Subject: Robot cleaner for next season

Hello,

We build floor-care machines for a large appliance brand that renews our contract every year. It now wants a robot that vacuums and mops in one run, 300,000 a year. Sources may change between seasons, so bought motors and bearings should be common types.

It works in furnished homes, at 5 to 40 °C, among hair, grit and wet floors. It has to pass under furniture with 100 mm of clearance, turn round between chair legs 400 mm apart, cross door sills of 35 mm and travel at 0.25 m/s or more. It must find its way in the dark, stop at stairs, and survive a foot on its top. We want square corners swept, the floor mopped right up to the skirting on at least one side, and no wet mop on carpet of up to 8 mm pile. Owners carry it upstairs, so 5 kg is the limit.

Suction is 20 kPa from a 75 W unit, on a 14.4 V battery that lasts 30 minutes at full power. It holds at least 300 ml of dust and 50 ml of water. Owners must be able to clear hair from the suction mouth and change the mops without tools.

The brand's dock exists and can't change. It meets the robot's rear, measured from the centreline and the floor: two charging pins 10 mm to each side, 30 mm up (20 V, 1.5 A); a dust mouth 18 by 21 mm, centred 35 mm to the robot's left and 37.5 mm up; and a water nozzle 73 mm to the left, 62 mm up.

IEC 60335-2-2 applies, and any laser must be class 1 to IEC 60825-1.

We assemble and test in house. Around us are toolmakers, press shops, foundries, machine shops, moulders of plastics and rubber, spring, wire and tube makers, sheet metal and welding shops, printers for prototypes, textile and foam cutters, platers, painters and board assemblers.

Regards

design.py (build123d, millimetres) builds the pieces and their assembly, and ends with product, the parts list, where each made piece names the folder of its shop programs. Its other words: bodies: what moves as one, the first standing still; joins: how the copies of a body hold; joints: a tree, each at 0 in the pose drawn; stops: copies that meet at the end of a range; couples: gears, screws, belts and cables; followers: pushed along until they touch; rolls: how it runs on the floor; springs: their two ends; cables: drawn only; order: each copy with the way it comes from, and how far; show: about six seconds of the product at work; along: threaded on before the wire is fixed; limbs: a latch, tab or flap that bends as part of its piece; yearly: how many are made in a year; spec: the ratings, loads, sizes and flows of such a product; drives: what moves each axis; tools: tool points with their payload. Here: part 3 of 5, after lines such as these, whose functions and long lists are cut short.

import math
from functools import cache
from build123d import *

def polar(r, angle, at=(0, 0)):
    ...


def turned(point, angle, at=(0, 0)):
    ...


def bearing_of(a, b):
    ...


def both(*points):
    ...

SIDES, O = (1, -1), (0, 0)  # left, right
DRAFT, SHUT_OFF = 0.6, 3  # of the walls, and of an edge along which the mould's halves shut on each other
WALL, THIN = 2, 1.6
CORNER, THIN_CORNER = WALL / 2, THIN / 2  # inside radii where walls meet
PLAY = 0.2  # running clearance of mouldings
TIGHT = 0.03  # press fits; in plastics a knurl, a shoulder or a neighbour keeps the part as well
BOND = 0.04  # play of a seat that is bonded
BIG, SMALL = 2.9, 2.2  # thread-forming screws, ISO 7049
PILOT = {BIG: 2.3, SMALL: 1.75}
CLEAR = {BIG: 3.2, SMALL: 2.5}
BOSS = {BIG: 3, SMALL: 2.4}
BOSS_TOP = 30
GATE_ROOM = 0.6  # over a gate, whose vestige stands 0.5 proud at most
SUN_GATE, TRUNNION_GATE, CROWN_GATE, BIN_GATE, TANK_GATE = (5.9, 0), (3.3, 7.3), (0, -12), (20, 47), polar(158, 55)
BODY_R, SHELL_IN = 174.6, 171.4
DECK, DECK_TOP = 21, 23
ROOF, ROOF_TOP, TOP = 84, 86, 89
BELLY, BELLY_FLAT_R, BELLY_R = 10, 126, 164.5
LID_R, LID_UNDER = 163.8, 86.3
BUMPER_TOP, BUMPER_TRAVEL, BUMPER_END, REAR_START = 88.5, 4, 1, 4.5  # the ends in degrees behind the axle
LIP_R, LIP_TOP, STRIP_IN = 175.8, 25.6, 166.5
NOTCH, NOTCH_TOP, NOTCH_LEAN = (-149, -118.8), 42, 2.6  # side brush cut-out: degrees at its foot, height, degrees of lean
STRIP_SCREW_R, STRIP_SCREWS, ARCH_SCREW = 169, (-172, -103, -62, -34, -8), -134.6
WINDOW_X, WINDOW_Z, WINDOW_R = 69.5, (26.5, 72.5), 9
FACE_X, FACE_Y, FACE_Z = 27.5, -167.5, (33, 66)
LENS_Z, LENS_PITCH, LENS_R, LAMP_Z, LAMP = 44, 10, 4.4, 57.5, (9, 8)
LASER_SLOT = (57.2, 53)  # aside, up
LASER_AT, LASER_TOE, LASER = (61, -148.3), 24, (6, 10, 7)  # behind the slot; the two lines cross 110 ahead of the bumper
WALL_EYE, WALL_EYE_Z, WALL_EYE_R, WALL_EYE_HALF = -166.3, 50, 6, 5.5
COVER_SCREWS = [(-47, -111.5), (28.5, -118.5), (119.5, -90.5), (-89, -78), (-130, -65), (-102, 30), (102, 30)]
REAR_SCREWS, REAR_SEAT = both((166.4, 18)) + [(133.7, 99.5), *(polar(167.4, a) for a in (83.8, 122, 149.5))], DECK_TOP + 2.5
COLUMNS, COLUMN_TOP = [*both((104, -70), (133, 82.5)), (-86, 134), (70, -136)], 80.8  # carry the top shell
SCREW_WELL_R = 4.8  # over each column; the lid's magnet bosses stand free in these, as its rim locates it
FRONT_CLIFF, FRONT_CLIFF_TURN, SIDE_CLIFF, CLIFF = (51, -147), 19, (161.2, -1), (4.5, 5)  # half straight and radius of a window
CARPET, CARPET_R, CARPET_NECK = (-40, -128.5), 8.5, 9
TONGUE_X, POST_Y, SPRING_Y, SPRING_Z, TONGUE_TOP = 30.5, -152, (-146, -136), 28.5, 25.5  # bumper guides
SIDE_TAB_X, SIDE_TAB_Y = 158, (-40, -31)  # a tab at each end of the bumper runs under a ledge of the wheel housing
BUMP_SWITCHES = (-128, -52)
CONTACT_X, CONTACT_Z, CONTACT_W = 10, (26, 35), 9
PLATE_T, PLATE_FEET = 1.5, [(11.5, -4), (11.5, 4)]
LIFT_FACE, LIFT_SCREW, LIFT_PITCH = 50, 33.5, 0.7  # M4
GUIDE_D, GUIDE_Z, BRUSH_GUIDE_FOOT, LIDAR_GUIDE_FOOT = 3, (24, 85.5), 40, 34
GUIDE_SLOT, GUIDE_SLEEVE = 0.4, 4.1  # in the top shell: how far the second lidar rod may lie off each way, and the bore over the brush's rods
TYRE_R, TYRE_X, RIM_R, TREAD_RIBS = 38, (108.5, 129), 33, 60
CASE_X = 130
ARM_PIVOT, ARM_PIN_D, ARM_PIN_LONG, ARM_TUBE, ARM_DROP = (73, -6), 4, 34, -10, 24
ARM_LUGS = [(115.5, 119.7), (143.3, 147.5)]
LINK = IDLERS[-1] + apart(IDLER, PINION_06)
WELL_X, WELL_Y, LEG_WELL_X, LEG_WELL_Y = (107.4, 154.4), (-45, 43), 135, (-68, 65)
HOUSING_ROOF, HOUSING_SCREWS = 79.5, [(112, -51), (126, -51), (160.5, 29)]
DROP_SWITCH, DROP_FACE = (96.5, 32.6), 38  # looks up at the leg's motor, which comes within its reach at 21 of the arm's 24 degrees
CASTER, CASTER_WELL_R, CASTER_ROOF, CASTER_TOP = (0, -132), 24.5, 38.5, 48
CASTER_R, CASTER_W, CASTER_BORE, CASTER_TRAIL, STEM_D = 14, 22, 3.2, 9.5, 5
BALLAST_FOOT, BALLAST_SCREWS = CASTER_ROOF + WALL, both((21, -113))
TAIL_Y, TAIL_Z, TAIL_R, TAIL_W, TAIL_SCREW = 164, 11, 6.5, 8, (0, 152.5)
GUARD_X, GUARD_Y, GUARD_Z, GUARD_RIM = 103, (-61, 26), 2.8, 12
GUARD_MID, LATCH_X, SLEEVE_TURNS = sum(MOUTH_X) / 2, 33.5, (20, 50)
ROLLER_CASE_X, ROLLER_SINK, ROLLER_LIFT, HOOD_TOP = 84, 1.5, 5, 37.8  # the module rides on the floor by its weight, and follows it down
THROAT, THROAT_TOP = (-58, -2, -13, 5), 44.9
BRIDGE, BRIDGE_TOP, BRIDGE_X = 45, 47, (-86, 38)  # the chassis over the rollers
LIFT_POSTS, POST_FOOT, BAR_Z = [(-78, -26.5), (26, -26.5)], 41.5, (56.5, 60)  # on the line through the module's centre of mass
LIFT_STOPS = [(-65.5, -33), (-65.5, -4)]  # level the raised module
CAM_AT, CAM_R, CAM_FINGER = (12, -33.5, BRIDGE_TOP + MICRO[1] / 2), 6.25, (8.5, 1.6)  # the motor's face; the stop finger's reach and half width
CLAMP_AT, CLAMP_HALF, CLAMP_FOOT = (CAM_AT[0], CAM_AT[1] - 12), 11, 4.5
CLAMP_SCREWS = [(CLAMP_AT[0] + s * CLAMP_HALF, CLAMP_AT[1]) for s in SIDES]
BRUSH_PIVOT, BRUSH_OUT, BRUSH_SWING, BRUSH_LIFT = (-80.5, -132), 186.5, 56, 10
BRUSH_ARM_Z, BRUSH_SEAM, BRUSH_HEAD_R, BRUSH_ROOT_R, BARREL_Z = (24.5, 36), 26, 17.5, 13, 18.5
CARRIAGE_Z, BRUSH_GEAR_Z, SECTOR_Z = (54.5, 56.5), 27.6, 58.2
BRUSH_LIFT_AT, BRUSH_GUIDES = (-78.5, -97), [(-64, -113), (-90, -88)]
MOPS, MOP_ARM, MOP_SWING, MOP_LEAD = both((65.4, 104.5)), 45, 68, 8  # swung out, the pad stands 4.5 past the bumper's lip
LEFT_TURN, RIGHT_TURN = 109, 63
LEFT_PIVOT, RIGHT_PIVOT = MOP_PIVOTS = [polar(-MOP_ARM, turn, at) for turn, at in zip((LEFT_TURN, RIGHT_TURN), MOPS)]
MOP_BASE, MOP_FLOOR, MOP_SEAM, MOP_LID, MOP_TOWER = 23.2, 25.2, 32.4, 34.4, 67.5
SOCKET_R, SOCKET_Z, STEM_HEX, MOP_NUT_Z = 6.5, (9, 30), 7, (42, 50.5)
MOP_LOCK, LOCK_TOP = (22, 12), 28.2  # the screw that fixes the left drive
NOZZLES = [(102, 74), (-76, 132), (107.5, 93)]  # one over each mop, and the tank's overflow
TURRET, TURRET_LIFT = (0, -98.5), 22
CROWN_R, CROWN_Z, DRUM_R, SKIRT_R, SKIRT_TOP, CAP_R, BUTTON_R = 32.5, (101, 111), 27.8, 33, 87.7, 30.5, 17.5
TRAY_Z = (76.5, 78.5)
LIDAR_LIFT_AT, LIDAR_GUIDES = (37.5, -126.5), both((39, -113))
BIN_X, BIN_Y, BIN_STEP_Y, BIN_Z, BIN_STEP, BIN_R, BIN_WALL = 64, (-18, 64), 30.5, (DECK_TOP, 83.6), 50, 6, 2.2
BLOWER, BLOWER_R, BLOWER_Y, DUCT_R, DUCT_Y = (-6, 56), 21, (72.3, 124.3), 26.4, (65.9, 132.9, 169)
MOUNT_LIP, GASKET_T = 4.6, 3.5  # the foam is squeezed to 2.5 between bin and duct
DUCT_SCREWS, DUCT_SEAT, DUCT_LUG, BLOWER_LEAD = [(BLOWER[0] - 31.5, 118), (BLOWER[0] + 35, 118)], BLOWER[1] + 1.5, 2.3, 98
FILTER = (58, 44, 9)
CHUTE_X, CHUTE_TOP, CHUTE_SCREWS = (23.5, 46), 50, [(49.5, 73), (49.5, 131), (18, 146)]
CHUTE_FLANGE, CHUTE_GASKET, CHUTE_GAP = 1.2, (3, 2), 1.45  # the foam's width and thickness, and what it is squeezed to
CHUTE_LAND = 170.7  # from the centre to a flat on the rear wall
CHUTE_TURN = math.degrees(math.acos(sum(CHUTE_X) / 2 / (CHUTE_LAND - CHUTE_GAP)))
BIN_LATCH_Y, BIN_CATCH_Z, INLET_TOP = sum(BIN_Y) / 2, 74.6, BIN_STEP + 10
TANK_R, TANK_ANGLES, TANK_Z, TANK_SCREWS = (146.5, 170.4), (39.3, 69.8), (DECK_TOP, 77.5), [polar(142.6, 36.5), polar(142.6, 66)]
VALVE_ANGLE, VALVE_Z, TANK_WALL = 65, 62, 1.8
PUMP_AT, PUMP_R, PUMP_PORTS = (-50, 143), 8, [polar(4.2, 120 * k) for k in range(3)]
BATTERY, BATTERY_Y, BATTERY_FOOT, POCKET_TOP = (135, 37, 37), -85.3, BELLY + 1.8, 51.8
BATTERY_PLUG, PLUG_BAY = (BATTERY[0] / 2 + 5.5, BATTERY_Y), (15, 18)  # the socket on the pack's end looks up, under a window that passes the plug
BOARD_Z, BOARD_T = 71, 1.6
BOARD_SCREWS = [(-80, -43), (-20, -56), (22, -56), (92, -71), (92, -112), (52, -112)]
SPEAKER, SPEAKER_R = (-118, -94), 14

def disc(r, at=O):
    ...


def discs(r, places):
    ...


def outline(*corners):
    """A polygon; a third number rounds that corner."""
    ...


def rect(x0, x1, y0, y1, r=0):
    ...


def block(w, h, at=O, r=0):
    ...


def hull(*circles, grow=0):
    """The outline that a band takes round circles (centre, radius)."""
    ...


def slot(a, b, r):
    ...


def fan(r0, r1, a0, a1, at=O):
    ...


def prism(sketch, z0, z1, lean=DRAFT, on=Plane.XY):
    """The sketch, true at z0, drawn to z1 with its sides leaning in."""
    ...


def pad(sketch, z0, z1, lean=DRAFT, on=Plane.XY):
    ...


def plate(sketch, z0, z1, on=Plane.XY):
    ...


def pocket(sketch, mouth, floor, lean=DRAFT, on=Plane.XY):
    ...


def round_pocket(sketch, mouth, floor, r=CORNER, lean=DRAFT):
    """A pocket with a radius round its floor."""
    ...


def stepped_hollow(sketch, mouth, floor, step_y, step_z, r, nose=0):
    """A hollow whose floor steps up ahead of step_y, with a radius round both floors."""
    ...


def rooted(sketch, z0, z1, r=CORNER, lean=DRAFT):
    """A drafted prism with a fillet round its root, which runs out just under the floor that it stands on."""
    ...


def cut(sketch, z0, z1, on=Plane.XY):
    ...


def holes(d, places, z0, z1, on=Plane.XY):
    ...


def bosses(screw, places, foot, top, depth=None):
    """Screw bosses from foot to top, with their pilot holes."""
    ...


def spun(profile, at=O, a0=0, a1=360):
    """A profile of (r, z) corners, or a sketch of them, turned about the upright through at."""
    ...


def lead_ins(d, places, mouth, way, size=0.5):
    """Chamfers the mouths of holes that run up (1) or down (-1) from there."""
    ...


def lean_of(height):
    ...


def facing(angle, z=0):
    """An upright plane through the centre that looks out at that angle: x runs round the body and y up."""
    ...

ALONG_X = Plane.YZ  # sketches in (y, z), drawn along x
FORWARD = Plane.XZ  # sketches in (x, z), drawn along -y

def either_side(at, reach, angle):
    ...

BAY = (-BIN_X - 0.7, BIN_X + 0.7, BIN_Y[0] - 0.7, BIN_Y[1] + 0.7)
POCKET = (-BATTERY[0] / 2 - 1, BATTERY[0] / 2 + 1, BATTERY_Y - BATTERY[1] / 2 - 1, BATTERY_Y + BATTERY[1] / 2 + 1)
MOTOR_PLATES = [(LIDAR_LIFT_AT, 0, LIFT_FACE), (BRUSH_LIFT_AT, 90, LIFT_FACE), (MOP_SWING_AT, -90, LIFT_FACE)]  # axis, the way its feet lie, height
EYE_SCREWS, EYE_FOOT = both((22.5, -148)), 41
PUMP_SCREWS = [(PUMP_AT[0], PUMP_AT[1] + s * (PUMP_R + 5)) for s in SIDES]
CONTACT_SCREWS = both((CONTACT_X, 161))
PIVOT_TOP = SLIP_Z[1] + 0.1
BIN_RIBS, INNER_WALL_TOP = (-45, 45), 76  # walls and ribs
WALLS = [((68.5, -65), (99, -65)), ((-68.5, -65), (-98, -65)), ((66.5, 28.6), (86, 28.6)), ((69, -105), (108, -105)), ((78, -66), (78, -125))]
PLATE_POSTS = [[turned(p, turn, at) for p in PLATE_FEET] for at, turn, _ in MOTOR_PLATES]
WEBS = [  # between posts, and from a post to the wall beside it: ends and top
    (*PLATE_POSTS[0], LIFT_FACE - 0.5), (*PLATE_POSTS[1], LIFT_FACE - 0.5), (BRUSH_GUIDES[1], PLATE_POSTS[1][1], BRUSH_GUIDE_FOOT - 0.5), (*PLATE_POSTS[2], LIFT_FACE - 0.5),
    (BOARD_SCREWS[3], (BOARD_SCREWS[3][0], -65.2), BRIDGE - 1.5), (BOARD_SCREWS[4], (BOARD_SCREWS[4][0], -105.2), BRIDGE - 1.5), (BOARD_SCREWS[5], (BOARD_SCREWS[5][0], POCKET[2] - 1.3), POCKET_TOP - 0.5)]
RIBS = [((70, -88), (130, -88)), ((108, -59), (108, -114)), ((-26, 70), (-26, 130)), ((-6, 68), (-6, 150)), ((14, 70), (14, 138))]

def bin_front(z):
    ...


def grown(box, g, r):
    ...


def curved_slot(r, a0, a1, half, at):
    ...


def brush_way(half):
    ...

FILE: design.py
def wheel_well(s):
    (x0, x1), (y0, y1) = WELL_X, WELL_Y
    return outline(*((s * x, y) for x, y in [(x0, y0), (LEG_WELL_X, y0), (LEG_WELL_X, LEG_WELL_Y[0]), (x1, LEG_WELL_Y[0]), (x1, 54), (x1 - 5, LEG_WELL_Y[1]), (ARM_LUGS[1][0] - 0.1, LEG_WELL_Y[1]), (ARM_LUGS[1][0] - 0.1, ARM_PIVOT[0] - 2), (CASE_X + 10, ARM_PIVOT[0] - 2), (CASE_X + 10, LEG_WELL_Y[1]), (CASE_X - 1, LEG_WELL_Y[1]), (CASE_X - 1, y1), (x0, y1)]))


def roller_well():
    return rect(-GUARD_X - 1, GUARD_X + 1, GUARD_Y[0] - 0.8, GUARD_Y[1] + 0.8, 11)


def bridge_plan(wider=0, shorter=0):
    (x0, x1), (y0, y1), half = (BRIDGE_X[0] - wider, BRIDGE_X[1] + wider), (POCKET[3] + 1 + shorter, GUARD_Y[1] + 2.8 - shorter), BAY[1] + 4 + wider
    return outline((x0, y0), (x1, y0), (x1, -23.5 - wider), (half, -23.5 - wider), (half, y1), (-half, y1), (-half, wider - 20), (x0, wider - 20, 4))


def cliff_window(at, turn, grow=0):
    return slot(polar(-CLIFF[0], turn, at), polar(CLIFF[0], turn, at), CLIFF[1] + grow)


FRONT_CLIFFS = [((s * FRONT_CLIFF[0], FRONT_CLIFF[1]), s * FRONT_CLIFF_TURN) for s in SIDES]
SIDE_CLIFFS = [((s * SIDE_CLIFF[0], SIDE_CLIFF[1]), 90) for s in SIDES]

def arm_pin_steel(s):
    return prism(disc(ARM_PIN_D / 2 + 0.03, (ARM_PIVOT[0], TYRE_R + ARM_PIVOT[1])), s * (ARM_LUGS[0][0] - 1), s * 200, 0, ALONG_X)


def make_chassis():
    """The deck that carries everything, with its pockets, posts and ribs."""
    deck = (disc(165, (0, BUMPER_TRAVEL)) & rect(-200, 200, -200, 0)) + fan(0.01, SHELL_IN - PLAY, REAR_START, 180 - REAR_START) + rect(-167.4, 167.4, -13, 16, 3)
    tall, pin_z = lean_of(ROOF - DECK_TOP), TYRE_R + ARM_PIVOT[1]
    deck -= [roller_well(), *(wheel_well(s) for s in SIDES), brush_way(BRUSH_HEAD_R + 1.2)]
    over_deck = prism(deck, DECK, TOP, 0)
    wall = lambda sketch, top, r=CORNER: add(rooted(sketch, DECK_TOP, top, r) & over_deck)
    with BuildPart() as chassis:
        plate(deck, DECK, DECK_TOP)
        # battery pocket, the bridge over the rollers, and the bin's bay
        wall(grown(POCKET, WALL + 0.2, 2), POCKET_TOP)
        bay = rooted(grown(BAY, 2.7, BIN_R), DECK_TOP, ROOF - 0.2) - stepped_hollow(grown(BAY, tall, BIN_R), ROOF, DECK_TOP, GUARD_Y[1] + 3.15, BRIDGE_TOP, CORNER)
        add(bay - prism(rect(-90, 90, -40, GUARD_Y[1] + 1.1), DECK, BRIDGE + 1))
        for y0, y1 in ((GUARD_Y[1] - 1, GUARD_Y[1] + 3.1), (POCKET[3] + 0.6, POCKET[3] + 4.3)):  # the piers; the mould's halves shut along their ends
            x0, x1 = (BAY[0] - 4, BAY[1] + 4) if y0 > 0 else BRIDGE_X
            add(rooted(rect(x0 - 3, x1 + 3, y0, y1), DECK_TOP, BRIDGE + 1) & prism(rect(x0, x1, y0 - 2, y1 + 2), BRIDGE + 1, DECK, -SHUT_OFF))
        plate(bridge_plan(), BRIDGE, BRIDGE_TOP)
        for root in (grown(BAY, 2.43, BIN_R), grown(POCKET, WALL - 0.07, 2)):  # where the walls rise from the bridge
            add((rooted(root, BRIDGE_TOP, BRIDGE_TOP + 2 * CORNER) - prism(offset(root, -CORNER, mode=Mode.PRIVATE), BRIDGE, BAR_Z[0], 0)) & prism(bridge_plan(), BRIDGE, BAR_Z[0]))
        cut(grown(THROAT, THIN + 1.25, 4), BRIDGE, BRIDGE_TOP)
        pocket(rect(-51, CHUTE_X[1] + CHUTE_FLANGE + 1.3, BAY[3] - 2, BAY[3] + 5), ROOF, DECK_TOP)
        pocket(Sketch() + [block(10, 17, at) for at in both((BIN_X + 2, BIN_LATCH_Y))], ROOF, BIN_CATCH_Z - 5)  # for the loops of the bin's lid
        for x in BIN_RIBS:  # the inlet gasket presses the bin against these
            rib = outline((BAY[2] - 2, BRIDGE_TOP), (bin_front(BRIDGE_TOP) - 0.1, BRIDGE_TOP), (bin_front(76) - 0.1, 76), (BAY[2] - 2, 83))
            add(prism(rib, x - 2, x + 2, 0, ALONG_X) & prism(block(2.2, 12, (x, BAY[2])), BRIDGE_TOP, ROOF))
        # roller lift: one post guides, the other runs in a slot so that the two can't jam
        sleeves = lambda r: slot(*either_side(LIFT_POSTS[0], 0.6, 90), r) + disc(r, LIFT_POSTS[1])
        pad(sleeves(5) + block(7, 3, (LIFT_POSTS[1][0], BAY[2] - 3.2)), BRIDGE_TOP, BAR_Z[0] - ROLLER_SINK)
        pocket(sleeves(3.2), BAR_Z[0] - ROLLER_SINK, BRIDGE)
        cut(block(16, 6, (CAM_AT[0] - 0.75, CAM_AT[1] + 5.2), 1), BRIDGE, BRIDGE_TOP)
        pad(Sketch() + [block(2.6, 2.4, (CAM_AT[0] + s * (CAM_FINGER[0] - 1.3), CAM_AT[1] + 1.25)) for s in SIDES], BRIDGE_TOP, CAM_AT[2] - CAM_FINGER[1])  # the cam's stops
        bosses(BIG, CLAMP_SCREWS, BRIDGE_TOP, BRIDGE_TOP + CLAMP_FOOT, CLAMP_FOOT + WALL)
        plate(block(9, 1.6, (CAM_AT[0], CAM_AT[1] + 0.85)) + block(9, 1.6, (CAM_AT[0], CAM_AT[1] - 24.85)), BRIDGE_TOP, BRIDGE_TOP + 2.2)  # the cam motor lies between these
        plate(Sketch() + [block(1.6, 8, (PUMP_AT[0] + s * 18.85, PUMP_AT[1])) for s in SIDES], DECK_TOP, DECK_TOP + 3)  # and the pump between these
        # caster well
        wall(disc(CASTER_WELL_R + 2.1, CASTER), CASTER_ROOF + WALL)
        pad(rect(-14, 14, POCKET[2] - 4.5, POCKET[2] - 1), DECK_TOP, CASTER_ROOF + WALL)  # joins it to the battery pocket
        pad(disc(4.6, CASTER), CASTER_ROOF + WALL, CASTER_TOP)
        round_pocket(disc(CASTER_WELL_R, CASTER), DECK, CASTER_ROOF)
        pocket(disc(STEM_D / 2 + 0.2, CASTER), CASTER_ROOF, CASTER_TOP)
        lead_ins(STEM_D + 0.4, [CASTER], CASTER_ROOF, 1)
        # inner walls and ribs
        wall(fan(156.4, 159.4, -60, -29), INNER_WALL_TOP)
        wall(Sketch() + [slot(a, b, 1.3) for a, b in WALLS], BRIDGE - 1)
        wall(Sketch() + [slot(a, b, 0.7) for a, b in RIBS], BOSS_TOP - 1, CORNER / 2)
        for a, b, top in WEBS:
            pad(slot(a, b, 1), DECK_TOP, top)
        wall(rect(POCKET[1] + 0.6, BATTERY_PLUG[0] + PLUG_BAY[0] / 2 + WALL + 0.2, BATTERY_Y - PLUG_BAY[1] / 2 - WALL, BATTERY_Y + PLUG_BAY[1] / 2 + WALL, 1), POCKET_TOP)
        round_pocket(grown(POCKET, 0, 2) + block(*PLUG_BAY, BATTERY_PLUG, 1.5), DECK, POCKET_TOP - WALL)
        cut(block(10.5, 14, BATTERY_PLUG, 1.5), POCKET_TOP - WALL, POCKET_TOP)
        round_pocket(rect(BRIDGE_X[0] - 2, BRIDGE_X[1] + 2, POCKET[3] + 2.2, 0) + rect(BAY[0] - 6, BAY[1] + 6, -1, GUARD_Y[1] + 0.9), DECK, BRIDGE)  # both piers of the bridge lean with the lower half's draft
        plate(discs(1.5, LIFT_STOPS), HOOD_TOP + ROLLER_LIFT, BRIDGE)
        # pivots of the wheel arms and mop drives
        for s in SIDES:
            for x0, x1 in ARM_LUGS:
                lug = rect(*sorted((s * (x0 - 0.1), s * (x1 + 0.1))), ARM_PIVOT[0] - 5.5, ARM_PIVOT[0] + 5.5)
                pad(lug, DECK_TOP, pin_z + 5)
            add(arm_pin_steel(s), mode=Mode.SUBTRACT)
        pad(discs(4.36, MOP_PIVOTS), DECK_TOP, PIVOT_TOP)
        plate(discs(6.5, MOP_PIVOTS), DECK_TOP, MOP_BASE)
        holes(PILOT[BIG], MOP_PIVOTS, PIVOT_TOP, PIVOT_TOP - 10)
        pocket(discs(2.2, MOP_PIVOTS), DECK, PIVOT_TOP - 10)
        holes(2 * SOCKET_R + 6.8, [MOPS[0]], DECK, DECK_TOP)
        cut(curved_slot(MOP_ARM, RIGHT_TURN + 0.6, RIGHT_TURN + MOP_SWING - 0.6, SOCKET_R + 3.7, RIGHT_PIVOT), DECK, DECK_TOP)  # its ends stop the swing
        bosses(BIG, [turned(MOP_LOCK, LEFT_TURN, LEFT_PIVOT)], DECK_TOP, LOCK_TOP, LOCK_TOP - DECK)
        # lifts
        for guides, top in ((BRUSH_GUIDES, BRUSH_GUIDE_FOOT), (LIDAR_GUIDES, LIDAR_GUIDE_FOOT)):
            pad(discs(3.3, guides), DECK_TOP, top)
            holes(GUIDE_D - TIGHT, guides, top, GUIDE_Z[0])
        plate(Sketch() + [block(14, 1.8, (0, y)) for y in (POCKET[2] - 0.6, POCKET[3] + 0.2)], POCKET_TOP, TRAY_Z[0] - TURRET_LIFT)  # the sunk turret rests on these, over the pocket's walls
        pad(block(4, 5.6, (POCKET[0] - 3, BRUSH_LIFT_AT[1] + PLATE_FEET[0][0])), DECK_TOP, LIFT_FACE - 0.5)  # ties the nearest post to the battery pocket
        pad(block(4, 5.6, (BAY[0] - 3.5, PLATE_POSTS[2][1][1])), DECK_TOP, LIFT_FACE - 0.5)  # and the mop swing motor's to the bin's bay
        for places, (*_, z) in zip(PLATE_POSTS, MOTOR_PLATES):
            post(places, DECK, z)
        # posts and bosses
        post(EYE_SCREWS, DECK, EYE_FOOT)
        post(BALLAST_SCREWS, DECK, BALLAST_FOOT)
        post(DUCT_SCREWS[:1], DECK, DUCT_SEAT)
        post(BOARD_SCREWS[:3], BRIDGE, BOARD_Z)
        post(BOARD_SCREWS[3:], DECK, BOARD_Z)
        post(COLUMNS, DECK, COLUMN_TOP)
        bosses(BIG, both(*HOUSING_SCREWS) + TANK_SCREWS + CHUTE_SCREWS + PUMP_SCREWS, DECK_TOP, BOSS_TOP, 7.5)
        bosses(SMALL, CONTACT_SCREWS, DECK_TOP, CONTACT_Z[0], CONTACT_Z[0] - DECK)
        pad(discs(BOSS[BIG], COVER_SCREWS + [TAIL_SCREW]), DECK_TOP, BOSS_TOP)
        holes(PILOT[BIG], COVER_SCREWS + [TAIL_SCREW], DECK, BOSS_TOP)
        pad(discs(3.95, REAR_SCREWS) & disc(SHELL_IN - 0.3), DECK_TOP, REAR_SEAT)
        holes(5.9, REAR_SCREWS, DECK, DECK + 2.8)
        holes(CLEAR[BIG], REAR_SCREWS, DECK, BOSS_TOP)
        # bumper posts, spring seats, sensors, nozzles
        plate(discs(2.3, both((TONGUE_X, POST_Y))), DECK_TOP, TONGUE_TOP + PLAY)
        holes(PILOT[SMALL], both((TONGUE_X, POST_Y)), DECK, TONGUE_TOP + 1)
        for s in SIDES:
            spring_seat(s * TONGUE_X, SPRING_Y[1], -1, DECK_TOP)
            pad(block(2.4, 3.2, (s * (TONGUE_X - 4.2), SPRING_Y[1])), DECK_TOP, SPRING_Z + 2.8)  # ties it to the caster well
        for at in both(DROP_SWITCH):  # a web under each drop switch, and a cheek at each of its ends
            pad(block(1.8, 9, at), DECK_TOP, DROP_FACE - 5)
            pad(Sketch() + [block(5, 1.8, (at[0], at[1] + s * 4.82)) for s in SIDES], DECK_TOP, DROP_FACE - 1.5)
        for at, turn in FRONT_CLIFFS + SIDE_CLIFFS:
            cut(cliff_window(at, turn, BOND), DECK, DECK_TOP)
        holes(CARPET_NECK + BOND, [CARPET], DECK, DECK_TOP)
        holes(8, [BIN_GATE, TANK_GATE], DECK_TOP, DECK_TOP - GATE_ROOM)
        holes(6.5, both((159.5, 45.5)), DECK, DECK + 0.3)  # round marks beside the wheel wells
        pad(discs(1.5, NOZZLES), DECK_TOP, BOSS_TOP)  # the hoses stretch over these
        holes(1.4, NOZZLES, DECK, BOSS_TOP)
    return chassis.part


def spring_seat(x, y, way, floor):
    """A wall for a bumper spring's end, with a cheek on each side and a ledge under it."""
    pad(outline(*((x + a, y + way * b) for a, b in [(-4, -1.8), (4, -1.8), (4, 1.8), (2.55, 1.8), (2.55, 0.05), (-2.55, 0.05), (-2.55, 1.8), (-4, 1.8)])), floor, SPRING_Z + 3)
    plate(block(6, 2.4, (x, y + way * 0.4)), floor, SPRING_Z - 2.5)


def post(places, under, top):
    """Tall screw posts, cored from below the floor that they stand on."""
    pad(discs(BOSS[BIG] + lean_of(top - under), places), under + WALL, top)
    holes(PILOT[BIG], places, top, max(top - 8, under + 1))
    if top - under > 14:
        pocket(discs(1.5 + lean_of(top - under), places), under, top - 8)


def belly(g):
    """The bottom cover's outer surface as a solid, or with g its inner one."""
    with BuildSketch() as section:
        with BuildLine():
            Polyline((BELLY_R + 8, DECK + 5), (0, DECK + 5), (0, BELLY + g), (BELLY_FLAT_R, BELLY + g))
            TangentArc((BELLY_FLAT_R, BELLY + g), (BELLY_R + 8, BELLY + 13 + g), tangent=(1, 0))
            Line((BELLY_R + 8, BELLY + 13 + g), (BELLY_R + 8, DECK + 5))
        make_face()
    stowed = polar(LINK, BRUSH_OUT - BRUSH_SWING, BRUSH_PIVOT)
    dish = spun([(0, 0), (49.5 + g / 4, 0), (49.5 + g / 4, BELLY - 1.6 + g), (30 + g / 4, 18.6 + g, 12 + g), (15, 20.2 + g), (0, 20.2 + g)], stowed)
    return spun(section.sketch) - dish


def make_bottom_cover():
    """The dished belly, with the battery's seat and the windows of the floor sensors."""
    top, wall = DECK - PLAY, 2.5
    plan = lambda g: (disc(BELLY_R - g) & rect(-200, 200, -200, 0)) + rect(-WELL_X[0] + g, WELL_X[0] - g, -10, 35.5 - g) + outline((-36 + 2 * g, 30), (36 - 2 * g, 30), (0, 72 - 1.5 * g, 11 - g))
    wells = lambda g: [outline(*((s * x, y) for x, y in [(WELL_X[0] - g, WELL_Y[0] - g), (LEG_WELL_X - g, WELL_Y[0] - g), (LEG_WELL_X - g, LEG_WELL_Y[0] - g), (180, LEG_WELL_Y[0] - g), (180, 60), (WELL_X[0] - g, 60)])) for s in SIDES]
    ways = lambda g: [rect(-GUARD_X - 1 - g, GUARD_X + 1 + g, GUARD_Y[0] - 0.8 - g, GUARD_Y[1] + 0.8 + g, 11 + g), disc(CASTER_WELL_R + g, CASTER), brush_way(BRUSH_HEAD_R + 1.2 + g)]
    outside = belly(0)
    with BuildPart() as cover:
        add(outside & prism(plan(0) - wells(0) - ways(0), top, BELLY - 1))
        add(belly(wall) & prism(plan(THIN) - wells(THIN) - ways(THIN) - [rect(s * 103, s * 110, GUARD_Y[0] + 8, GUARD_Y[1] - 4) for s in SIDES], top + 0.5, BELLY - 1), mode=Mode.SUBTRACT)
        cut(block(BATTERY[0] + 0.6, BATTERY[1] - 10, (0, BATTERY_Y), 1), BATTERY_FOOT, BELLY + wall)  # the battery's seat
        seats = discs(4.5, COVER_SCREWS) + disc(CARPET_R + WALL, CARPET) + [cliff_window(at, turn, WALL) for at, turn in FRONT_CLIFFS]
        add(belly(0.8) & prism(seats & (plan(0.5) - wells(0.5) - ways(0.5)), BELLY, top))
        plate(discs(2.8, COVER_SCREWS), top - 1, DECK)
        pocket(discs(3.15, COVER_SCREWS), BELLY, DECK - WALL)
        holes(CLEAR[BIG], COVER_SCREWS, BELLY, DECK)
        pocket(disc(CARPET_R + 0.35, CARPET), BELLY, top)
        cut(disc(13.2, CARPET) - disc(12.2, CARPET), BELLY, BELLY + 0.55)
        for at, turn in FRONT_CLIFFS:
            pocket(cliff_window(at, turn, 0.35), BELLY, top)
        add(spun([(0, BELLY - 1), (CASTER_WELL_R + 2, BELLY - 1), (CASTER_WELL_R - 0.2, BELLY + 1.2), (0, BELLY + 1.2)], CASTER), mode=Mode.SUBTRACT)
        cut(rect(-63, 63, -98, -66.5, 4), BELLY, BELLY + 0.3)  # label recess
        cut(rect(-10, 10, 30, 46, 1.5), BELLY, BELLY + 0.5)  # stepped recess between the mops
        cut(rect(-10, 10, 30, 40), BELLY, BELLY + 0.9)
        cut(rect(GUARD_MID - 50.5, GUARD_MID + 50.5, GUARD_Y[1] - 2, 31.5, 2), BELLY, BELLY + 1.2)  # finger recess behind the guard's latches
    return cover.part


def shell_wall(a0, a1, low, seat, top):
    """The body's wall between two angles; inside, its draft starts both ways from the seats of its screws."""
    taper = lean_of(top - low)
    return spun([(SHELL_IN, seat), (SHELL_IN + 0.06, low), (BODY_R, low), (BODY_R - taper, top - 0.5), (BODY_R - taper - 0.5, top), (SHELL_IN + taper, top)], O, a0, a1)


def end_cuts(angle, way, low, top):
    """Bevels a wall's end, as the bumper and the rear wall meet on a slant."""
    for s in SIDES:
        corners = [polar(r, angle - way * a) for r, a in ((165, 2.6), (180, -1.3), (180, -4), (165, -4))]
        pocket(outline(*((s * x, y) for x, y in corners)), top + 1, low - 1)


def notch_body(g, r0, r1, foot):
    """The side brush's cut-out, grown by g, between two radii."""
    mid, half = sum(NOTCH) / 2, math.sin(math.radians(NOTCH[1] - NOTCH[0]) / 2) * BODY_R + g
    lean = math.radians(NOTCH_LEAN) * BODY_R / (NOTCH_TOP - DECK)
    shape = outline((-half - lean * (DECK - foot), foot), (half + lean * (DECK - foot), foot), (half - lean * (NOTCH_TOP + g - DECK), NOTCH_TOP + g, 5 + g), (-half + lean * (NOTCH_TOP + g - DECK), NOTCH_TOP + g, 5 + g))
    return prism(shape, r0, r1, 0, facing(mid))


def window_outline(g=0):
    return rect(-WINDOW_X - g, WINDOW_X + g, WINDOW_Z[0] - g, WINDOW_Z[1] + g, WINDOW_R + g)


def window_steel():
    return prism(window_outline(0.45), 195, 152, DRAFT, FORWARD) - prism(disc(SHELL_IN - 0.3), DECK, TOP, 0)


def wall_eye_outline(r):
    return slot((0, -WALL_EYE_HALF), (0, WALL_EYE_HALF), r)


def sideways(r, z0, z1):
    """The wall sensor's outline, drawn across the robot and not along the radius, as the slide leaves."""
    slant = Vector(math.tan(math.radians(180 + WALL_EYE)), 0, -1)
    return extrude(Pos(0, 0, z0) * wall_eye_outline(r), (z1 - z0) * slant.length, dir=-slant, mode=Mode.PRIVATE)


def wall_eye_steel():
    mouth, throat = BODY_R + 1, BODY_R - 2.2
    steel = sideways(WALL_EYE_R, throat, throat - 3) + prism(wall_eye_outline(WALL_EYE_R + 3.3), mouth, throat, 45) + sideways(WALL_EYE_R + 3.3, mouth, 215)
    return facing(WALL_EYE, WALL_EYE_Z) * steel


STRIP_AT, ARCH_AT = [polar(STRIP_SCREW_R, a) for a in STRIP_SCREWS], polar(STRIP_SCREW_R, ARCH_SCREW)
LIP_FOOT, STRIP_SEAT, ARCH_SEAT, STRIP_GRIP = DECK + 1.4, DECK + 3.2, NOTCH_TOP + 3.2, 1.3
STRIP_SEATS = [(at, STRIP_SEAT) for at in STRIP_AT] + [(ARCH_AT, ARCH_SEAT)]
UNDER_WINDOW = STRIP_AT[1]  # the window frame leaves room for 3 mm of thread only, so this screw is driven with half the torque
PUSHED_PIVOT = BRUSH_PIVOT[0], BRUSH_PIVOT[1] - BUMPER_TRAVEL


def arm_relief():
    """Room for the root of the brush arm when the bumper is pushed in; it leans as the arm's flank does."""
    return prism(slot(PUSHED_PIVOT, polar(9, BRUSH_OUT, PUSHED_PIVOT), BRUSH_ROOT_R + 1.5), DECK - 1, BRUSH_ARM_Z[1] + 1, SHUT_OFF)


def trunnion_relief():
    return prism(disc(BRUSH_ROOT_R + 0.5, PUSHED_PIVOT), BRUSH_ARM_Z[1], NOTCH_TOP + 5, -SHUT_OFF)


def raised_arm_relief():
    """Room in the strip's arch for the stowed and raised brush arm when the bumper is pushed in"""
    head = polar(LINK, BRUSH_OUT - BRUSH_SWING, PUSHED_PIVOT)
    return prism(hull((PUSHED_PIVOT, BRUSH_ROOT_R), (head, BRUSH_HEAD_R), grow=-0.05), NOTCH_TOP - 1, ARCH_SEAT + 1, -DRAFT)


def make_bumper():
    """The front half of the body's wall; it slides back on a knock."""
    with BuildPart() as bumper:
        add(shell_wall(-180 - BUMPER_END - 1, BUMPER_END + 1, DECK_TOP, STRIP_SEAT, BUMPER_TOP))
        end_cuts(BUMPER_END, 1, DECK_TOP, BUMPER_TOP)
        add(notch_body(1.7, 140, 190, DECK), mode=Mode.SUBTRACT)
        for at, seat in STRIP_SEATS:
            pad(hull((at, BOSS[SMALL]), (polar(SHELL_IN - 0.6, bearing_of(O, at)), 1.7)), seat, seat + (3.4 if at == UNDER_WINDOW else 5.4))
            holes(PILOT[SMALL], [at], seat, seat + 7)
        add(arm_relief(), mode=Mode.SUBTRACT)
        add(window_steel(), mode=Mode.SUBTRACT)
        add(wall_eye_steel(), mode=Mode.SUBTRACT)
    return bumper.part


def side_tab(s):
    return rect(*sorted((s * SIDE_TAB_X, s * BODY_R)), *SIDE_TAB_Y) & disc(SHELL_IN - 0.5)


def make_bumper_strip():
    """Runs under the bumper and over the side brush; two tongues guide the bumper and take the springs, and two tabs carry its ends."""
    with BuildPart() as strip:
        add(spun([(STRIP_IN, DECK), (LIP_R - 1.4, DECK), (LIP_R, LIP_FOOT), (LIP_R - 0.1, LIP_TOP), (BODY_R + 0.1, LIP_TOP), (BODY_R + 0.05, DECK_TOP), (STRIP_IN, DECK_TOP)], O, -180, 0))
        cut(rect(-170, 170, -17.5, 5), DECK, DECK_TOP)  # clears the side cliff sensors
        add(notch_body(1.65, 140, 190, DECK) & spun([(STRIP_IN, DECK), (BODY_R + 0.4, DECK), (BODY_R + 0.1, 50), (STRIP_IN + 0.3, 50)], O, -160, -110))
        add(notch_body(0, 140, 190, DECK - 2), mode=Mode.SUBTRACT)
        add(arm_relief(), mode=Mode.SUBTRACT)
        add(trunnion_relief(), mode=Mode.SUBTRACT)
        for at, foot, seat in [(at, DECK, STRIP_SEAT) for at in STRIP_AT] + [(ARCH_AT, NOTCH_TOP, ARCH_SEAT)]:
            pad(disc(3.5, at) & disc(SHELL_IN - 0.2), foot, seat)
            holes(4.4, [at], seat - 4, seat - STRIP_GRIP)
            holes(CLEAR[SMALL], [at], seat - 4, seat)
        add(raised_arm_relief(), mode=Mode.SUBTRACT)
        for s in SIDES:
            x = s * TONGUE_X
            tongue = rect(x - 4.5, x + 4.5, -167, SPRING_Y[0] + 2) & disc(SHELL_IN - 0.5)
            plate(tongue - disc(STRIP_IN), DECK_TOP, TONGUE_TOP)
            plate(tongue, DECK_TOP + 0.1, TONGUE_TOP)
            spring_seat(x, SPRING_Y[0], 1, TONGUE_TOP)
            cut(slot((x, POST_Y), (x, POST_Y - BUMPER_TRAVEL), 2.5), DECK_TOP, TONGUE_TOP)
            plate(side_tab(s) - disc(STRIP_IN), DECK_TOP, TONGUE_TOP)
            plate(side_tab(s), DECK_TOP + 0.1, TONGUE_TOP)
    return strip.part


def curved(r):
    """What lies within r of the robot's axis, in the window's own frame."""
    return prism(disc(r), 20, -120, 0, FORWARD)


def camera_opening(g):
    return rect(-FACE_X - 0.6 - g, FACE_X + 0.6 + g, FACE_Z[0] - 0.6 - g, FACE_Z[1] + 0.6 + g, 5.5 + g)


def recess_flank(g):
    """The slanted wall with the slot, as (aside, ahead) of its two ends."""
    return (52.8, 153 - 1.5 * g), (65, 167.5 - 1.6 * g)


def laser_recess(s, g):
    mouth = rect(*sorted((s * (35.5 - g), s * (61.5 + g))), 29.3 - g, 69.7 + g, 5.5 + g)
    vee = outline(*((s * x, y) for x, y in [(31, 177), (31, 173 - 1.4 * g), *recess_flank(g), (65, 177)]))
    return prism(mouth, 177, WINDOW_BACK) & prism(vee, -20, -80, 0, FORWARD)


WINDOW_BACK, FUNNEL_BACK = 150, 166.8


def make_window_frame():
    """The bezel round the camera, and a recess for a line laser on each side; its z points forward."""
    with BuildPart() as frame:
        add((prism(window_outline(0.05), 176, WINDOW_BACK) & curved(BODY_R - 0.3)) - curved(SHELL_IN + 0.6))
        add(prism(camera_opening(3.4), 176, FUNNEL_BACK) & curved(BODY_R - 1))
        for s in SIDES:
            add(laser_recess(s, THIN) & curved(BODY_R - 1))
            add(laser_recess(s, 0), mode=Mode.SUBTRACT)
            pocket(laser_window(s), 170, WINDOW_BACK - 2)
        pocket(camera_opening(0.1), 176, FUNNEL_BACK)
        pocket(camera_opening(3.6), 175.2, 171.6, 44)
    return frame.part


def laser_window(s):
    return block(4.4, 24, (s * LASER_SLOT[0], LASER_SLOT[1]), 1.2)


def make_laser_pane():
    """Infrared-clear sheet behind a recess's slot."""
    with BuildPart() as pane:
        plate(block(9.5, 27, r=1), 0, 0.5)
    return pane.part


def pane_seat(s):
    (x0, d0), (x1, d1) = recess_flank(THIN)
    ahead = d0 + (d1 - d0) * (LASER_SLOT[0] - x0) / (x1 - x0)
    return Plane((s * LASER_SLOT[0], -ahead, LASER_SLOT[1]), x_dir=(x0 - x1, s * (d1 - d0), 0), z_dir=(s * (d1 - d0), x1 - x0, 0)).location


def laser_plan(g=0):
    return rect(-LASER[0] / 2 - g, LASER[0] / 2 + g, -g, LASER[1] + g, 0.8 + g)


def make_line_laser():
    """Its lens is over the origin and looks along -y."""
    with BuildPart() as laser:
        plate(laser_plan(), 0, LASER[2])
        holes(3.6, [(0, LASER[2] / 2)], 0, -0.5, FORWARD)
        cut(block(4.2, 3, (0, 4)), LASER[2] - 3, LASER[2])  # socket
    return laser.part


LENSES = [(k * LENS_PITCH, LENS_Z) for k in (-1, 0, 1)]
FACE_BACK = 161


def face_pins():
    return prism(discs(CLEAR[BIG] / 2, [(x, -y) for x, y in EYE_SCREWS]), 0.5 - EYE_FOOT, -100, 0, FORWARD)


def make_camera_face():
    """The glossy plate that the optics look through; its z points forward."""
    front, plan = -FACE_Y, lambda g: rect(-FACE_X + g, FACE_X - g, FACE_Z[0] + g, FACE_Z[1] - g, 5.3 - g)
    with BuildPart() as face:
        pad(plan(0), FACE_BACK, front)
        round_pocket(plan(THIN), FACE_BACK, front - WALL)
        for x, y in EYE_SCREWS:
            pad(rect(*sorted((x - math.copysign(3.6, x), math.copysign(FACE_X - 0.05, x))), EYE_FOOT - 0.15, EYE_FOOT + 2.2), FACE_BACK + 0.01, -y - 3.6)
            pad(rect(*sorted((x - math.copysign(3.7, x), math.copysign(FACE_X - 1, x))), EYE_FOOT - 0.22, EYE_FOOT + 2.27), front - 1, FACE_BACK + 0.01)
        cut(slot(LENSES[0], LENSES[2], LENS_R + 1.5), front, front - 0.5)
        cut(block(11, 4, (0, FACE_Z[1]), 0.8), front, front - 0.4)  # notch in the upper edge
        holes(2 * LENS_R, LENSES, FACE_BACK, front)
        cut(block(*LAMP, (0, LAMP_Z), 1), FACE_BACK, front)
        add(face_pins(), mode=Mode.SUBTRACT)
    return face.part


BRACKET_Y, BRACKET_Z, BRACKET_T = (FACE_Y + WALL + 5.5, -138), (EYE_FOOT + 2.15, 66), 2.5
LASER_SEATS = [Pos(s * LASER_AT[0], LASER_AT[1]) * Rot(0, 0, -s * LASER_TOE) for s in SIDES]


def make_camera_bracket():
    """The bench of the structured-light sensor: the camera and both lasers are bonded to it and calibrated together, and it takes their heat.
    Its arms pass behind the bumper's stroke; the camera's leads come down between the middle ribs."""
    (y0, y1), (low, top), t = BRACKET_Y, BRACKET_Z, BRACKET_T
    reach, rib = LASER_AT[0] - 3.5, 2.2
    with BuildPart() as bracket:
        plate(rect(-FACE_X + 0.5, FACE_X - 0.5, y0, y1, 1) + rect(-LASER_AT[0] - 1, LASER_AT[0] + 1, y1 - 7.5, y1) + [seat * laser_plan() for seat in LASER_SEATS], low, low + t)
        pad(rect(-reach, reach, y1 - 0.2 - rib, y1 - 0.2), low + t, low + 14)
        for s in SIDES:
            ribs = [rect(*sorted((s * x, s * (x + rib))), y0 + 1, y1 - 0.4) for x in (5, 15)]
            pad(rect(*sorted((s * 5, s * (FACE_X - 1.6))), y0, y0 + t + 0.2) + ribs, low + t, top)
        holes(CLEAR[BIG], EYE_SCREWS, low, top)
    return bracket.part


def make_camera():
    """Colour camera between an infrared camera and a projector."""
    front = -FACE_Y - WALL
    with BuildPart() as camera:
        plate(rect(-17, 17, LENS_Z - 6, LENS_Z + 7, 1), front - 5.5, front)
        cut(block(8, 3, (0, LENS_Z + 4.5)), front - 5.5, front - 2.5)  # socket
        for at in LENSES:
            add(spun([(0, front), (LENS_R - 0.05, front), (LENS_R - 0.05, front + 1.4), (LENS_R - 0.7, front + 1.4), (2.1, front + 0.5), (1.4, front + 1), (0, front + 1.3)], at))
    return camera.part


def make_lamp():
    front = -FACE_Y - WALL
    with BuildPart() as lamp:
        plate(block(LAMP[0] + 3, LAMP[1] + 2.4, (0, LAMP_Z), 1), front - 2.5, front)
        plate(block(LAMP[0] - 0.1, LAMP[1] - 0.1, (0, LAMP_Z), 1), front, front + WALL - 0.1)
        holes(1.2, [(1.5 * i, LAMP_Z + 1.5 * j) for i in range(-2, 3) for j in range(-2, 3)], front + WALL - 0.3, front + WALL)  # the diffuser's facets
        plate(block(6, 4.4, (0, LAMP_Z)) - block(4.2, 3, (0, LAMP_Z)), front - 5.5, front - 2.5)  # socket
    return lamp.part

def make_wall_sensor():
    with BuildPart() as sensor:
        add(sideways(WALL_EYE_R - 0.03, 0, -1.1))
        plate(wall_eye_outline(WALL_EYE_R + 1.2), -6, -1.1)
        holes(4, [(0, -4.5), (0, 4.5)], 0, -0.3)
        cut(block(7, 8, (0, WALL_EYE_HALF + WALL_EYE_R + 1.2)), -5.2, -2.2)  # socket
    return sensor.part


def make_cliff_sensor():
    with BuildPart() as sensor:
        plate(cliff_window(O, 0), 0, 7)
        cut(block(8, 4.5), 3.5, 7)  # socket
        for x in (-3.8, 3.8):
            holes(6.4, [(x, 0)], 0, 1.2)
            add(spun([(0, 0.1), (1.4, 0.35), (2.6, 1.2), (0, 1.2)], (x, 0)))
    return sensor.part


CARPET_HIGH = DECK - BELLY - 0.8


def make_carpet_sensor():
    with BuildPart() as sensor:
        add(spun([(0, 0.8), (6, 0.8), (7, 0), (CARPET_R, 0), (CARPET_R, CARPET_HIGH), (0, CARPET_HIGH)]))
        plate(disc(CARPET_NECK / 2), CARPET_HIGH, CARPET_HIGH + 5)  # the neck passes the deck
        cut(block(6, 3), CARPET_HIGH + 1.5, CARPET_HIGH + 5)  # socket
    return sensor.part


SIDE_VENT = 14.5  # degrees behind the axle; the slots run straight across the robot, as the slide leaves


def vent_steel(s):
    x, y = polar(BODY_R, SIDE_VENT)
    slots = Sketch([slot((y - 7.8, z), (y + 7.8, z), 1.15).face() for z in (56, 60, 64, 68, 72)])
    return prism(slots, s * (x + 3), s * (x - 8), DRAFT, ALONG_X) + prism(block(22, 24, (y, 64)), s * (x + 3), s * 215, 0, ALONG_X)


def rear_steel():
    """Exhaust slots, contact windows, the dust port and the refill valve's hole."""
    slots = [slot((BLOWER[0] - half, BLOWER[1] + z), (BLOWER[0] + half, BLOWER[1] + z), 1.2) for z, half in ((-10, 9), (-5, 13), (0, 14), (5, 13), (10, 9))]
    windows = [rect(x - CONTACT_W / 2 - 0.5, x + CONTACT_W / 2 + 0.5, CONTACT_Z[0] - 0.8, CONTACT_Z[1] + 0.6, 1) for x, _ in CONTACT_SCREWS]
    port = rect(CHUTE_X[0] + 2, CHUTE_X[1] - 2, DECK_TOP + 4, CHUTE_TOP - 2, 3)
    valve = slot(*((polar(r, VALVE_ANGLE)[0], VALVE_Z) for r in (SHELL_IN, BODY_R)), 4.6)
    return prism(Sketch() + slots + windows + port, -177, -163, DRAFT, FORWARD) + prism(valve, -177, -151, DRAFT, FORWARD) + prism(rect(-26, 82, 24, 72), -177, -200, 0, FORWARD)


def make_rear_wall():
    """The rear half of the body's wall, with the vents and the dock's ports."""
    with BuildPart() as wall:
        add(shell_wall(REAR_START - 2, 182 - REAR_START, DECK, REAR_SEAT, ROOF))
        end_cuts(REAR_START - 1, -1, DECK, ROOF)
        for at in REAR_SCREWS:
            pad(hull((at, BOSS[BIG]), (polar(SHELL_IN - 1.2, bearing_of(O, at)), 2.2)), REAR_SEAT, REAR_SEAT + 8)
        pad(Rot(0, 0, CHUTE_TURN) * rect(CHUTE_LAND, CHUTE_LAND + 2, -18, 18), REAR_SEAT, CHUTE_TOP + 3)  # for the chute's gasket
        holes(PILOT[BIG], REAR_SCREWS, DECK_TOP, REAR_SEAT + 8)
        for steel in (vent_steel(1), vent_steel(-1), rear_steel()):
            add(steel, mode=Mode.SUBTRACT)
    return wall.part


def make_top_shell():
    """The deck under the lid; its front rim is ribbed, and stands back for the bumper's travel.
    One lidar rod locates it in a hole and the other in a slot; the sleeves over the brush's rods only catch them at a knock."""
    seat, well = LID_R + 0.4, COLUMN_TOP + 1.8
    rod_seats = lambda r: disc(r, LIDAR_GUIDES[0]) + slot(*either_side(LIDAR_GUIDES[1], GUIDE_SLOT, 90), r)
    front = disc(SHELL_IN + 0.1, (0, BUMPER_TRAVEL)) & disc(SHELL_IN + 0.2)
    with BuildPart() as shell:
        add(spun([(0, ROOF), (seat + 1.8, ROOF), (seat + 1.9, ROOF + 2.4), (BODY_R - 2.6, ROOF + 1), (BODY_R - 2.5, ROOF), (BODY_R - 0.65, ROOF), (BODY_R - 0.7, ROOF + 2.5), (seat + 0.05, TOP - 0.2), (seat, ROOF_TOP), (0, ROOF_TOP)], O, REAR_START - 1, 181 - REAR_START))
        add(spun([(0, ROOF), (SHELL_IN + 1, ROOF), (SHELL_IN + 1, ROOF + 1.5), (seat + 0.05, TOP - 1.2), (seat, ROOF_TOP), (0, ROOF_TOP)], O, 181 - REAR_START, 359 + REAR_START) & prism(front, ROOF, TOP))
        groove = spun([(seat + 1, TOP - 2.1), (SHELL_IN + 2, ROOF + 0.9), (SHELL_IN + 2, TOP), (seat + 1, TOP)], O, -0.55, 0.55)
        add(Part([(Rot(0, 0, -2.25 * k) * groove).solid() for k in range(1, 80)]), mode=Mode.SUBTRACT)
        for x in (-92, 92):  # stiffening ribs
            pad(rect(x - 0.6, x + 0.6, -20, 24), ROOF, ROOF - 3)
        pad(disc(SKIRT_R + 2.6, TURRET) - rect(-50, 50, -140, TURRET[1] - 5), ROOF, ROOF - 4)
        pocket(disc(SKIRT_R + 0.9, TURRET), ROOF - 4, ROOF_TOP)
        cut(grown(BAY, 0.5, BIN_R) + block(2 * BIN_X + 7, 17, (0, BIN_LATCH_Y), 1.5), ROOF, ROOF_TOP)
        pad(discs(SCREW_WELL_R + THIN, COLUMNS), ROOF, COLUMN_TOP)
        pocket(discs(SCREW_WELL_R, COLUMNS), ROOF_TOP, well)
        holes(CLEAR[BIG], COLUMNS, COLUMN_TOP, ROOF)
        pad(discs(GUIDE_SLEEVE / 2 + THIN, BRUSH_GUIDES), ROOF, CARRIAGE_Z[1] + BRUSH_LIFT)
        pocket(discs(GUIDE_SLEEVE / 2, BRUSH_GUIDES), CARRIAGE_Z[1] + BRUSH_LIFT, ROOF_TOP)
        cut(rod_seats(GUIDE_D / 2 + 0.05), ROOF, ROOF_TOP)
        pocket(rod_seats(GUIDE_D / 2 + 0.65), ROOF, ROOF + 0.7, 45)  # lead-ins
        lead_ins(GUIDE_SLEEVE, BRUSH_GUIDES, CARRIAGE_Z[1] + BRUSH_LIFT, 1, 0.6)
        pad(disc(SPEAKER_R + THIN, SPEAKER), ROOF, ROOF - 3)
        pocket(disc(SPEAKER_R + 0.05, SPEAKER), ROOF - 3.5, ROOF)
        holes(2, [SPEAKER] + [polar(r, 60 * k + 6 * r, SPEAKER) for r in (5, 10) for k in range(6)], ROOF, ROOF_TOP)
        for angle in BUMP_SWITCHES:
            at = polar(161.5, angle)
            pad(Pos(*at) * Rot(0, 0, angle) * rect(-4.2, 2.5, -5.6, 5.6), ROOF, ROOF - 5)
            pocket(Pos(*at) * Rot(0, 0, angle) * rect(-2.5, 4, -4.02, 4.02), ROOF - 5, ROOF)
    return shell.part


LID_MAGNETS = COLUMNS[:4]
MAGNET_FOOT = COLUMN_TOP + 1.8 + 2.4


def make_lid():
    """Lifts off its four magnets to give way to the bin."""
    with BuildPart() as lid:
        add(spun([(0, LID_UNDER), (LID_R - 1.7, LID_UNDER), (LID_R - 1.6, ROOF_TOP), (LID_R, ROOF_TOP), (LID_R, TOP, 0.5), (0, TOP)]))
        plate(disc(SKIRT_R + 6, TURRET), ROOF_TOP, LID_UNDER)
        add(spun([(0, ROOF), (SKIRT_R + 0.9, ROOF), (SKIRT_R + 0.9, TOP - 1.5), (SKIRT_R + 5.5, TOP), (SKIRT_R + 5.5, TOP + 1), (0, TOP + 1)], TURRET), mode=Mode.SUBTRACT)
        plate(discs(4.2, LID_MAGNETS), MAGNET_FOOT + 0.1, LID_UNDER)
        holes(6.06, LID_MAGNETS, MAGNET_FOOT, MAGNET_FOOT + 2)
        for y in (-40, 80, 120):
            plate(block(180, 1.2, (0, y)), ROOF_TOP, LID_UNDER)
    return lid.part


# Bin, blower and water

BIN_FLAP, FLAP_T = (CHUTE_X[0] + 2.1, CHUTE_X[1] - 2.1, DECK_TOP + 0.8, CHUTE_TOP - 2), 1  # narrower than the chute that it opens into
BIN_PORT = (BIN_FLAP[0] + 1.2, BIN_FLAP[1] - 1.2, BIN_FLAP[2] + 1.5, BIN_FLAP[3] - 3)
LID_LIP, LID_LIP_DEEP = BIN_WALL + 1.2, 3.5  # from the bin's outside
BIN_BOX = (-BIN_X, BIN_X, *BIN_Y)


def bin_rear(z):
    return BIN_Y[1] - lean_of(BIN_Z[1] - z)


def bin_steel():
    ports = disc(18, BLOWER) + rect(*BIN_PORT, 2)
    recess = prism(grown(BIN_FLAP, 0.2, 2), -BIN_Y[1] - 2, FLAP_T - bin_rear(sum(BIN_FLAP[2:]) / 2), 0, FORWARD)
    seat = prism(disc(24.6, BLOWER), -BIN_Y[1] - 2, 0.6 - BIN_Y[1], 0, FORWARD)  # upright, so that the gasket is squeezed evenly
    return prism(ports, -BIN_Y[1] - 2, -BIN_Y[1] + 3.5, DRAFT, FORWARD) + recess + seat + prism(rect(-32, 46, 22, 82), -BIN_Y[1] - 2, -BIN_Y[1] - 25, 0, FORWARD)


def over_latch(s, inner, half, foot, top):
    """The room over a latch on that side, from inner outward; it widens upward, as the mould's halves shut along it."""
    return prism(rect(*sorted((s * inner, s * (BIN_X + 30))), BIN_LATCH_Y - half, BIN_LATCH_Y + half), foot, top, -SHUT_OFF)


def over_catches():
    return [over_latch(s, BIN_X - 1, 3.3, BIN_CATCH_Z, BIN_Z[1] + 1) for s in SIDES]


def bin_catches():
    """A wedge on each side, for the lid's loops."""
    wedge = lambda s: outline(*((s * x, z) for x, z in [(BIN_X - 1, BIN_CATCH_Z), (BIN_X + 1, BIN_CATCH_Z), (BIN_X + 1, BIN_CATCH_Z + 0.8), (BIN_X, BIN_Z[1]), (BIN_X - 1, BIN_Z[1])]))
    return [prism(wedge(s), -BIN_Y[1], -BIN_Y[0], 0, FORWARD) & room for s, room in zip(SIDES, over_catches())]


def make_bin():
    """Stands over the throat; the filter lies in front of the blower's port."""
    low, top = BIN_Z
    corner, step_y = BIN_WALL / 2, BIN_STEP_Y + 0.3
    with BuildPart() as box:
        pad(grown(BIN_BOX, 0, BIN_R), top, low)
        round_pocket(rect(-80, 80, -40, step_y), low - 1, BIN_STEP, corner)
        add(stepped_hollow(grown(BIN_BOX, -BIN_WALL, BIN_R), top, low + BIN_WALL, step_y + BIN_WALL, BIN_STEP + BIN_WALL, corner, corner + BIN_WALL), mode=Mode.SUBTRACT)
        pad(grown(THROAT, 1.5, 4), BIN_STEP + 1, INLET_TOP)
        pocket(grown(THROAT, 0, 4), BIN_STEP, INLET_TOP)
        add(bin_catches())
        for s in SIDES:  # the filter's guides
            x, y = BLOWER[0] + s * (FILTER[0] / 2 - 0.05), bin_rear(low) - BIN_WALL - FILTER[2] + 0.15
            pad(outline((x, y + FILTER[2] + 0.9), (x, y), (x - s * 3, y), (x - s * 3, y - 1.9), (x + s * 1.9, y - 1.9), (x + s * 1.9, y + FILTER[2] + 0.9)), low + 1, BLOWER[1])
        pad(block(1.6, FILTER[2] + 1, (BLOWER[0], bin_rear(low) - FILTER[2] / 2 - 1.6)), low + 1, BLOWER[1] - FILTER[1] / 2)
        add(bin_steel(), mode=Mode.SUBTRACT)
    return box.part


def loop_windows():
    return [over_latch(s, BIN_X + 0.2, 3.7, BIN_CATCH_Z - 0.05, BIN_Z[1] + BIN_WALL + 1) for s in SIDES]


@cache
def make_bin_lid():
    """A springy loop on each side latches it, so that the bin is carried by its finger wells."""
    top = BIN_Z[1]
    loops = lambda inner: Sketch() + [rect(*sorted((s * inner, s * (BIN_X + 1.7))), BIN_LATCH_Y - 6.5, BIN_LATCH_Y + 6.5) for s in SIDES]
    with BuildPart() as lid:
        plate(grown(BIN_BOX, 0, BIN_R) + loops(BIN_X - 1), top, top + BIN_WALL)
        pad(loops(BIN_X + 0.2), top, BIN_CATCH_Z - 3)
        add(loop_windows(), mode=Mode.SUBTRACT)
        pad(grown(BIN_BOX, -LID_LIP, BIN_R) - grown(BIN_BOX, -LID_LIP - 1.4, BIN_R), top, top - LID_LIP_DEEP)
        pad(block(FILTER[0] - 12, 1.4, (BLOWER[0], BIN_Y[1] - 7)), top, BLOWER[1] + FILTER[1] / 2 + 0.1)  # holds the filter down
        for x in (-30, 30):  # finger wells
            pad(block(15, 33, (x, 35), 6), top, top - 7)
            pocket(block(12, 30, (x, 35), 4.5), top + BIN_WALL, top - 5.5)
    return lid.part


def make_bin_seal():
    """Moulded round the lid's lip; the bin's rim squeezes it by a fifth, which seals the lid."""
    top = BIN_Z[1]
    with BuildPart() as seal:
        pad(grown(BIN_BOX, 0.3 - BIN_WALL, BIN_R), top, top - LID_LIP_DEEP, 7)
        pocket(grown(BIN_BOX, -LID_LIP, BIN_R), top, top - LID_LIP_DEEP)
    return seal.part


def make_filter():
    """Pleated E11 cassette; its gasket side lies on z = 0."""
    w, h, t = FILTER
    with BuildPart() as cassette:
        plate(block(w, h, r=1.5) - block(w - 5, h - 5), 0, t)
        pleats = [(-w / 2 + 2 + k * (w - 4) / 16, 1.5 + (t - 3.6) * (k % 2)) for k in range(17)]
        plate(outline(*pleats, *((x, z + 1.2) for x, z in pleats[::-1])), 2 - h / 2, h / 2 - 2, FORWARD)
    return cassette.part


INLET_FLAP_T = 0.7


def make_inlet_flap():
    """Lies on the bin's inlet, and keeps the dust in; the suction lifts it. Its tab is bonded between the inlet and the bin's front wall."""
    tab = rect(THROAT[0] + 5, THROAT[1] - 5, THROAT[2] - 2.5, THROAT[2] - 1.5)
    with BuildPart() as flap:
        plate(grown(THROAT, 1.5, 4) + tab, INLET_TOP, INLET_TOP + INLET_FLAP_T)
        plate(tab, INLET_TOP - 3, INLET_TOP)
    return flap.part


def make_bin_flap():
    """Lies flush in the bin's wall, glued along its top edge; the blower's suction shuts it and the dock's opens it."""
    with BuildPart() as flap:
        plate(block(BIN_FLAP[1] - BIN_FLAP[0], BIN_FLAP[3] - BIN_FLAP[2], r=2), 0, FLAP_T)
    return flap.part


DUCT_LONG, NOZZLE_LONG = DUCT_Y[1] - DUCT_Y[0], DUCT_Y[2] - DUCT_Y[1]
duct_r = lambda z: DUCT_R - lean_of(DUCT_LONG - z)


def duct_pins():
    return prism(discs(CLEAR[BIG] / 2, [(BLOWER[0] - x, y - DUCT_Y[0]) for x, y in DUCT_SCREWS]), BLOWER[1] - DUCT_SEAT + 0.5, -60, 0, FORWARD)


def lead_pin():
    """The window for the blower's plug."""
    return prism(block(9, 14, (0, BLOWER_LEAD - DUCT_Y[0]), 1.5), -DUCT_R + 4, -70, 0, ALONG_X)


def make_blower_duct():
    """A tube with its inlet on z = 0, its z toward the rear and its y up."""
    with BuildPart() as duct:
        add(spun([(15, 0), (duct_r(0), 0), (DUCT_R, DUCT_LONG), (DUCT_R - 1.8, DUCT_LONG), (duct_r(1.8) - 1.8, 1.8, THIN_CORNER), (15, 1.8)]))
        for x, y in DUCT_SCREWS:
            reach, low = BLOWER[0] - x, DUCT_SEAT - BLOWER[1]
            pad(rect(*sorted((math.copysign(DUCT_R - 1.2, reach), reach + math.copysign(4, reach))), low - 0.13, low + DUCT_LUG + 0.1), DUCT_LONG, y - DUCT_Y[0] - 5)
        add(duct_pins(), mode=Mode.SUBTRACT)
        add(lead_pin(), mode=Mode.SUBTRACT)
    return duct.part


def make_exhaust_nozzle():
    r = DUCT_R - 1.8
    with BuildPart() as nozzle:
        add(spun([(r - 1.6, -4), (r - 0.02, -4), (r + TIGHT, 0), (DUCT_R, 0), (DUCT_R - 0.1, 2), (17, 24), (16.8, NOZZLE_LONG), (15.2, NOZZLE_LONG), (15.4, 23.3), (r - 1.7, 4)]))
    return nozzle.part


def make_blower_mount():
    """A soft ring on each end of the blower; the front one seats on the duct's floor and the rear one on the nozzle."""
    with BuildPart() as mount:
        add(spun([(17, 0), (duct_r(30) - 1.5, 0), (duct_r(30) - 1.5, 13), (BLOWER_R - 0.45, 13), (BLOWER_R - 0.45, MOUNT_LIP), (17, MOUNT_LIP)]))
    return mount.part


BLOWER_LONG = BLOWER_Y[1] - BLOWER_Y[0]
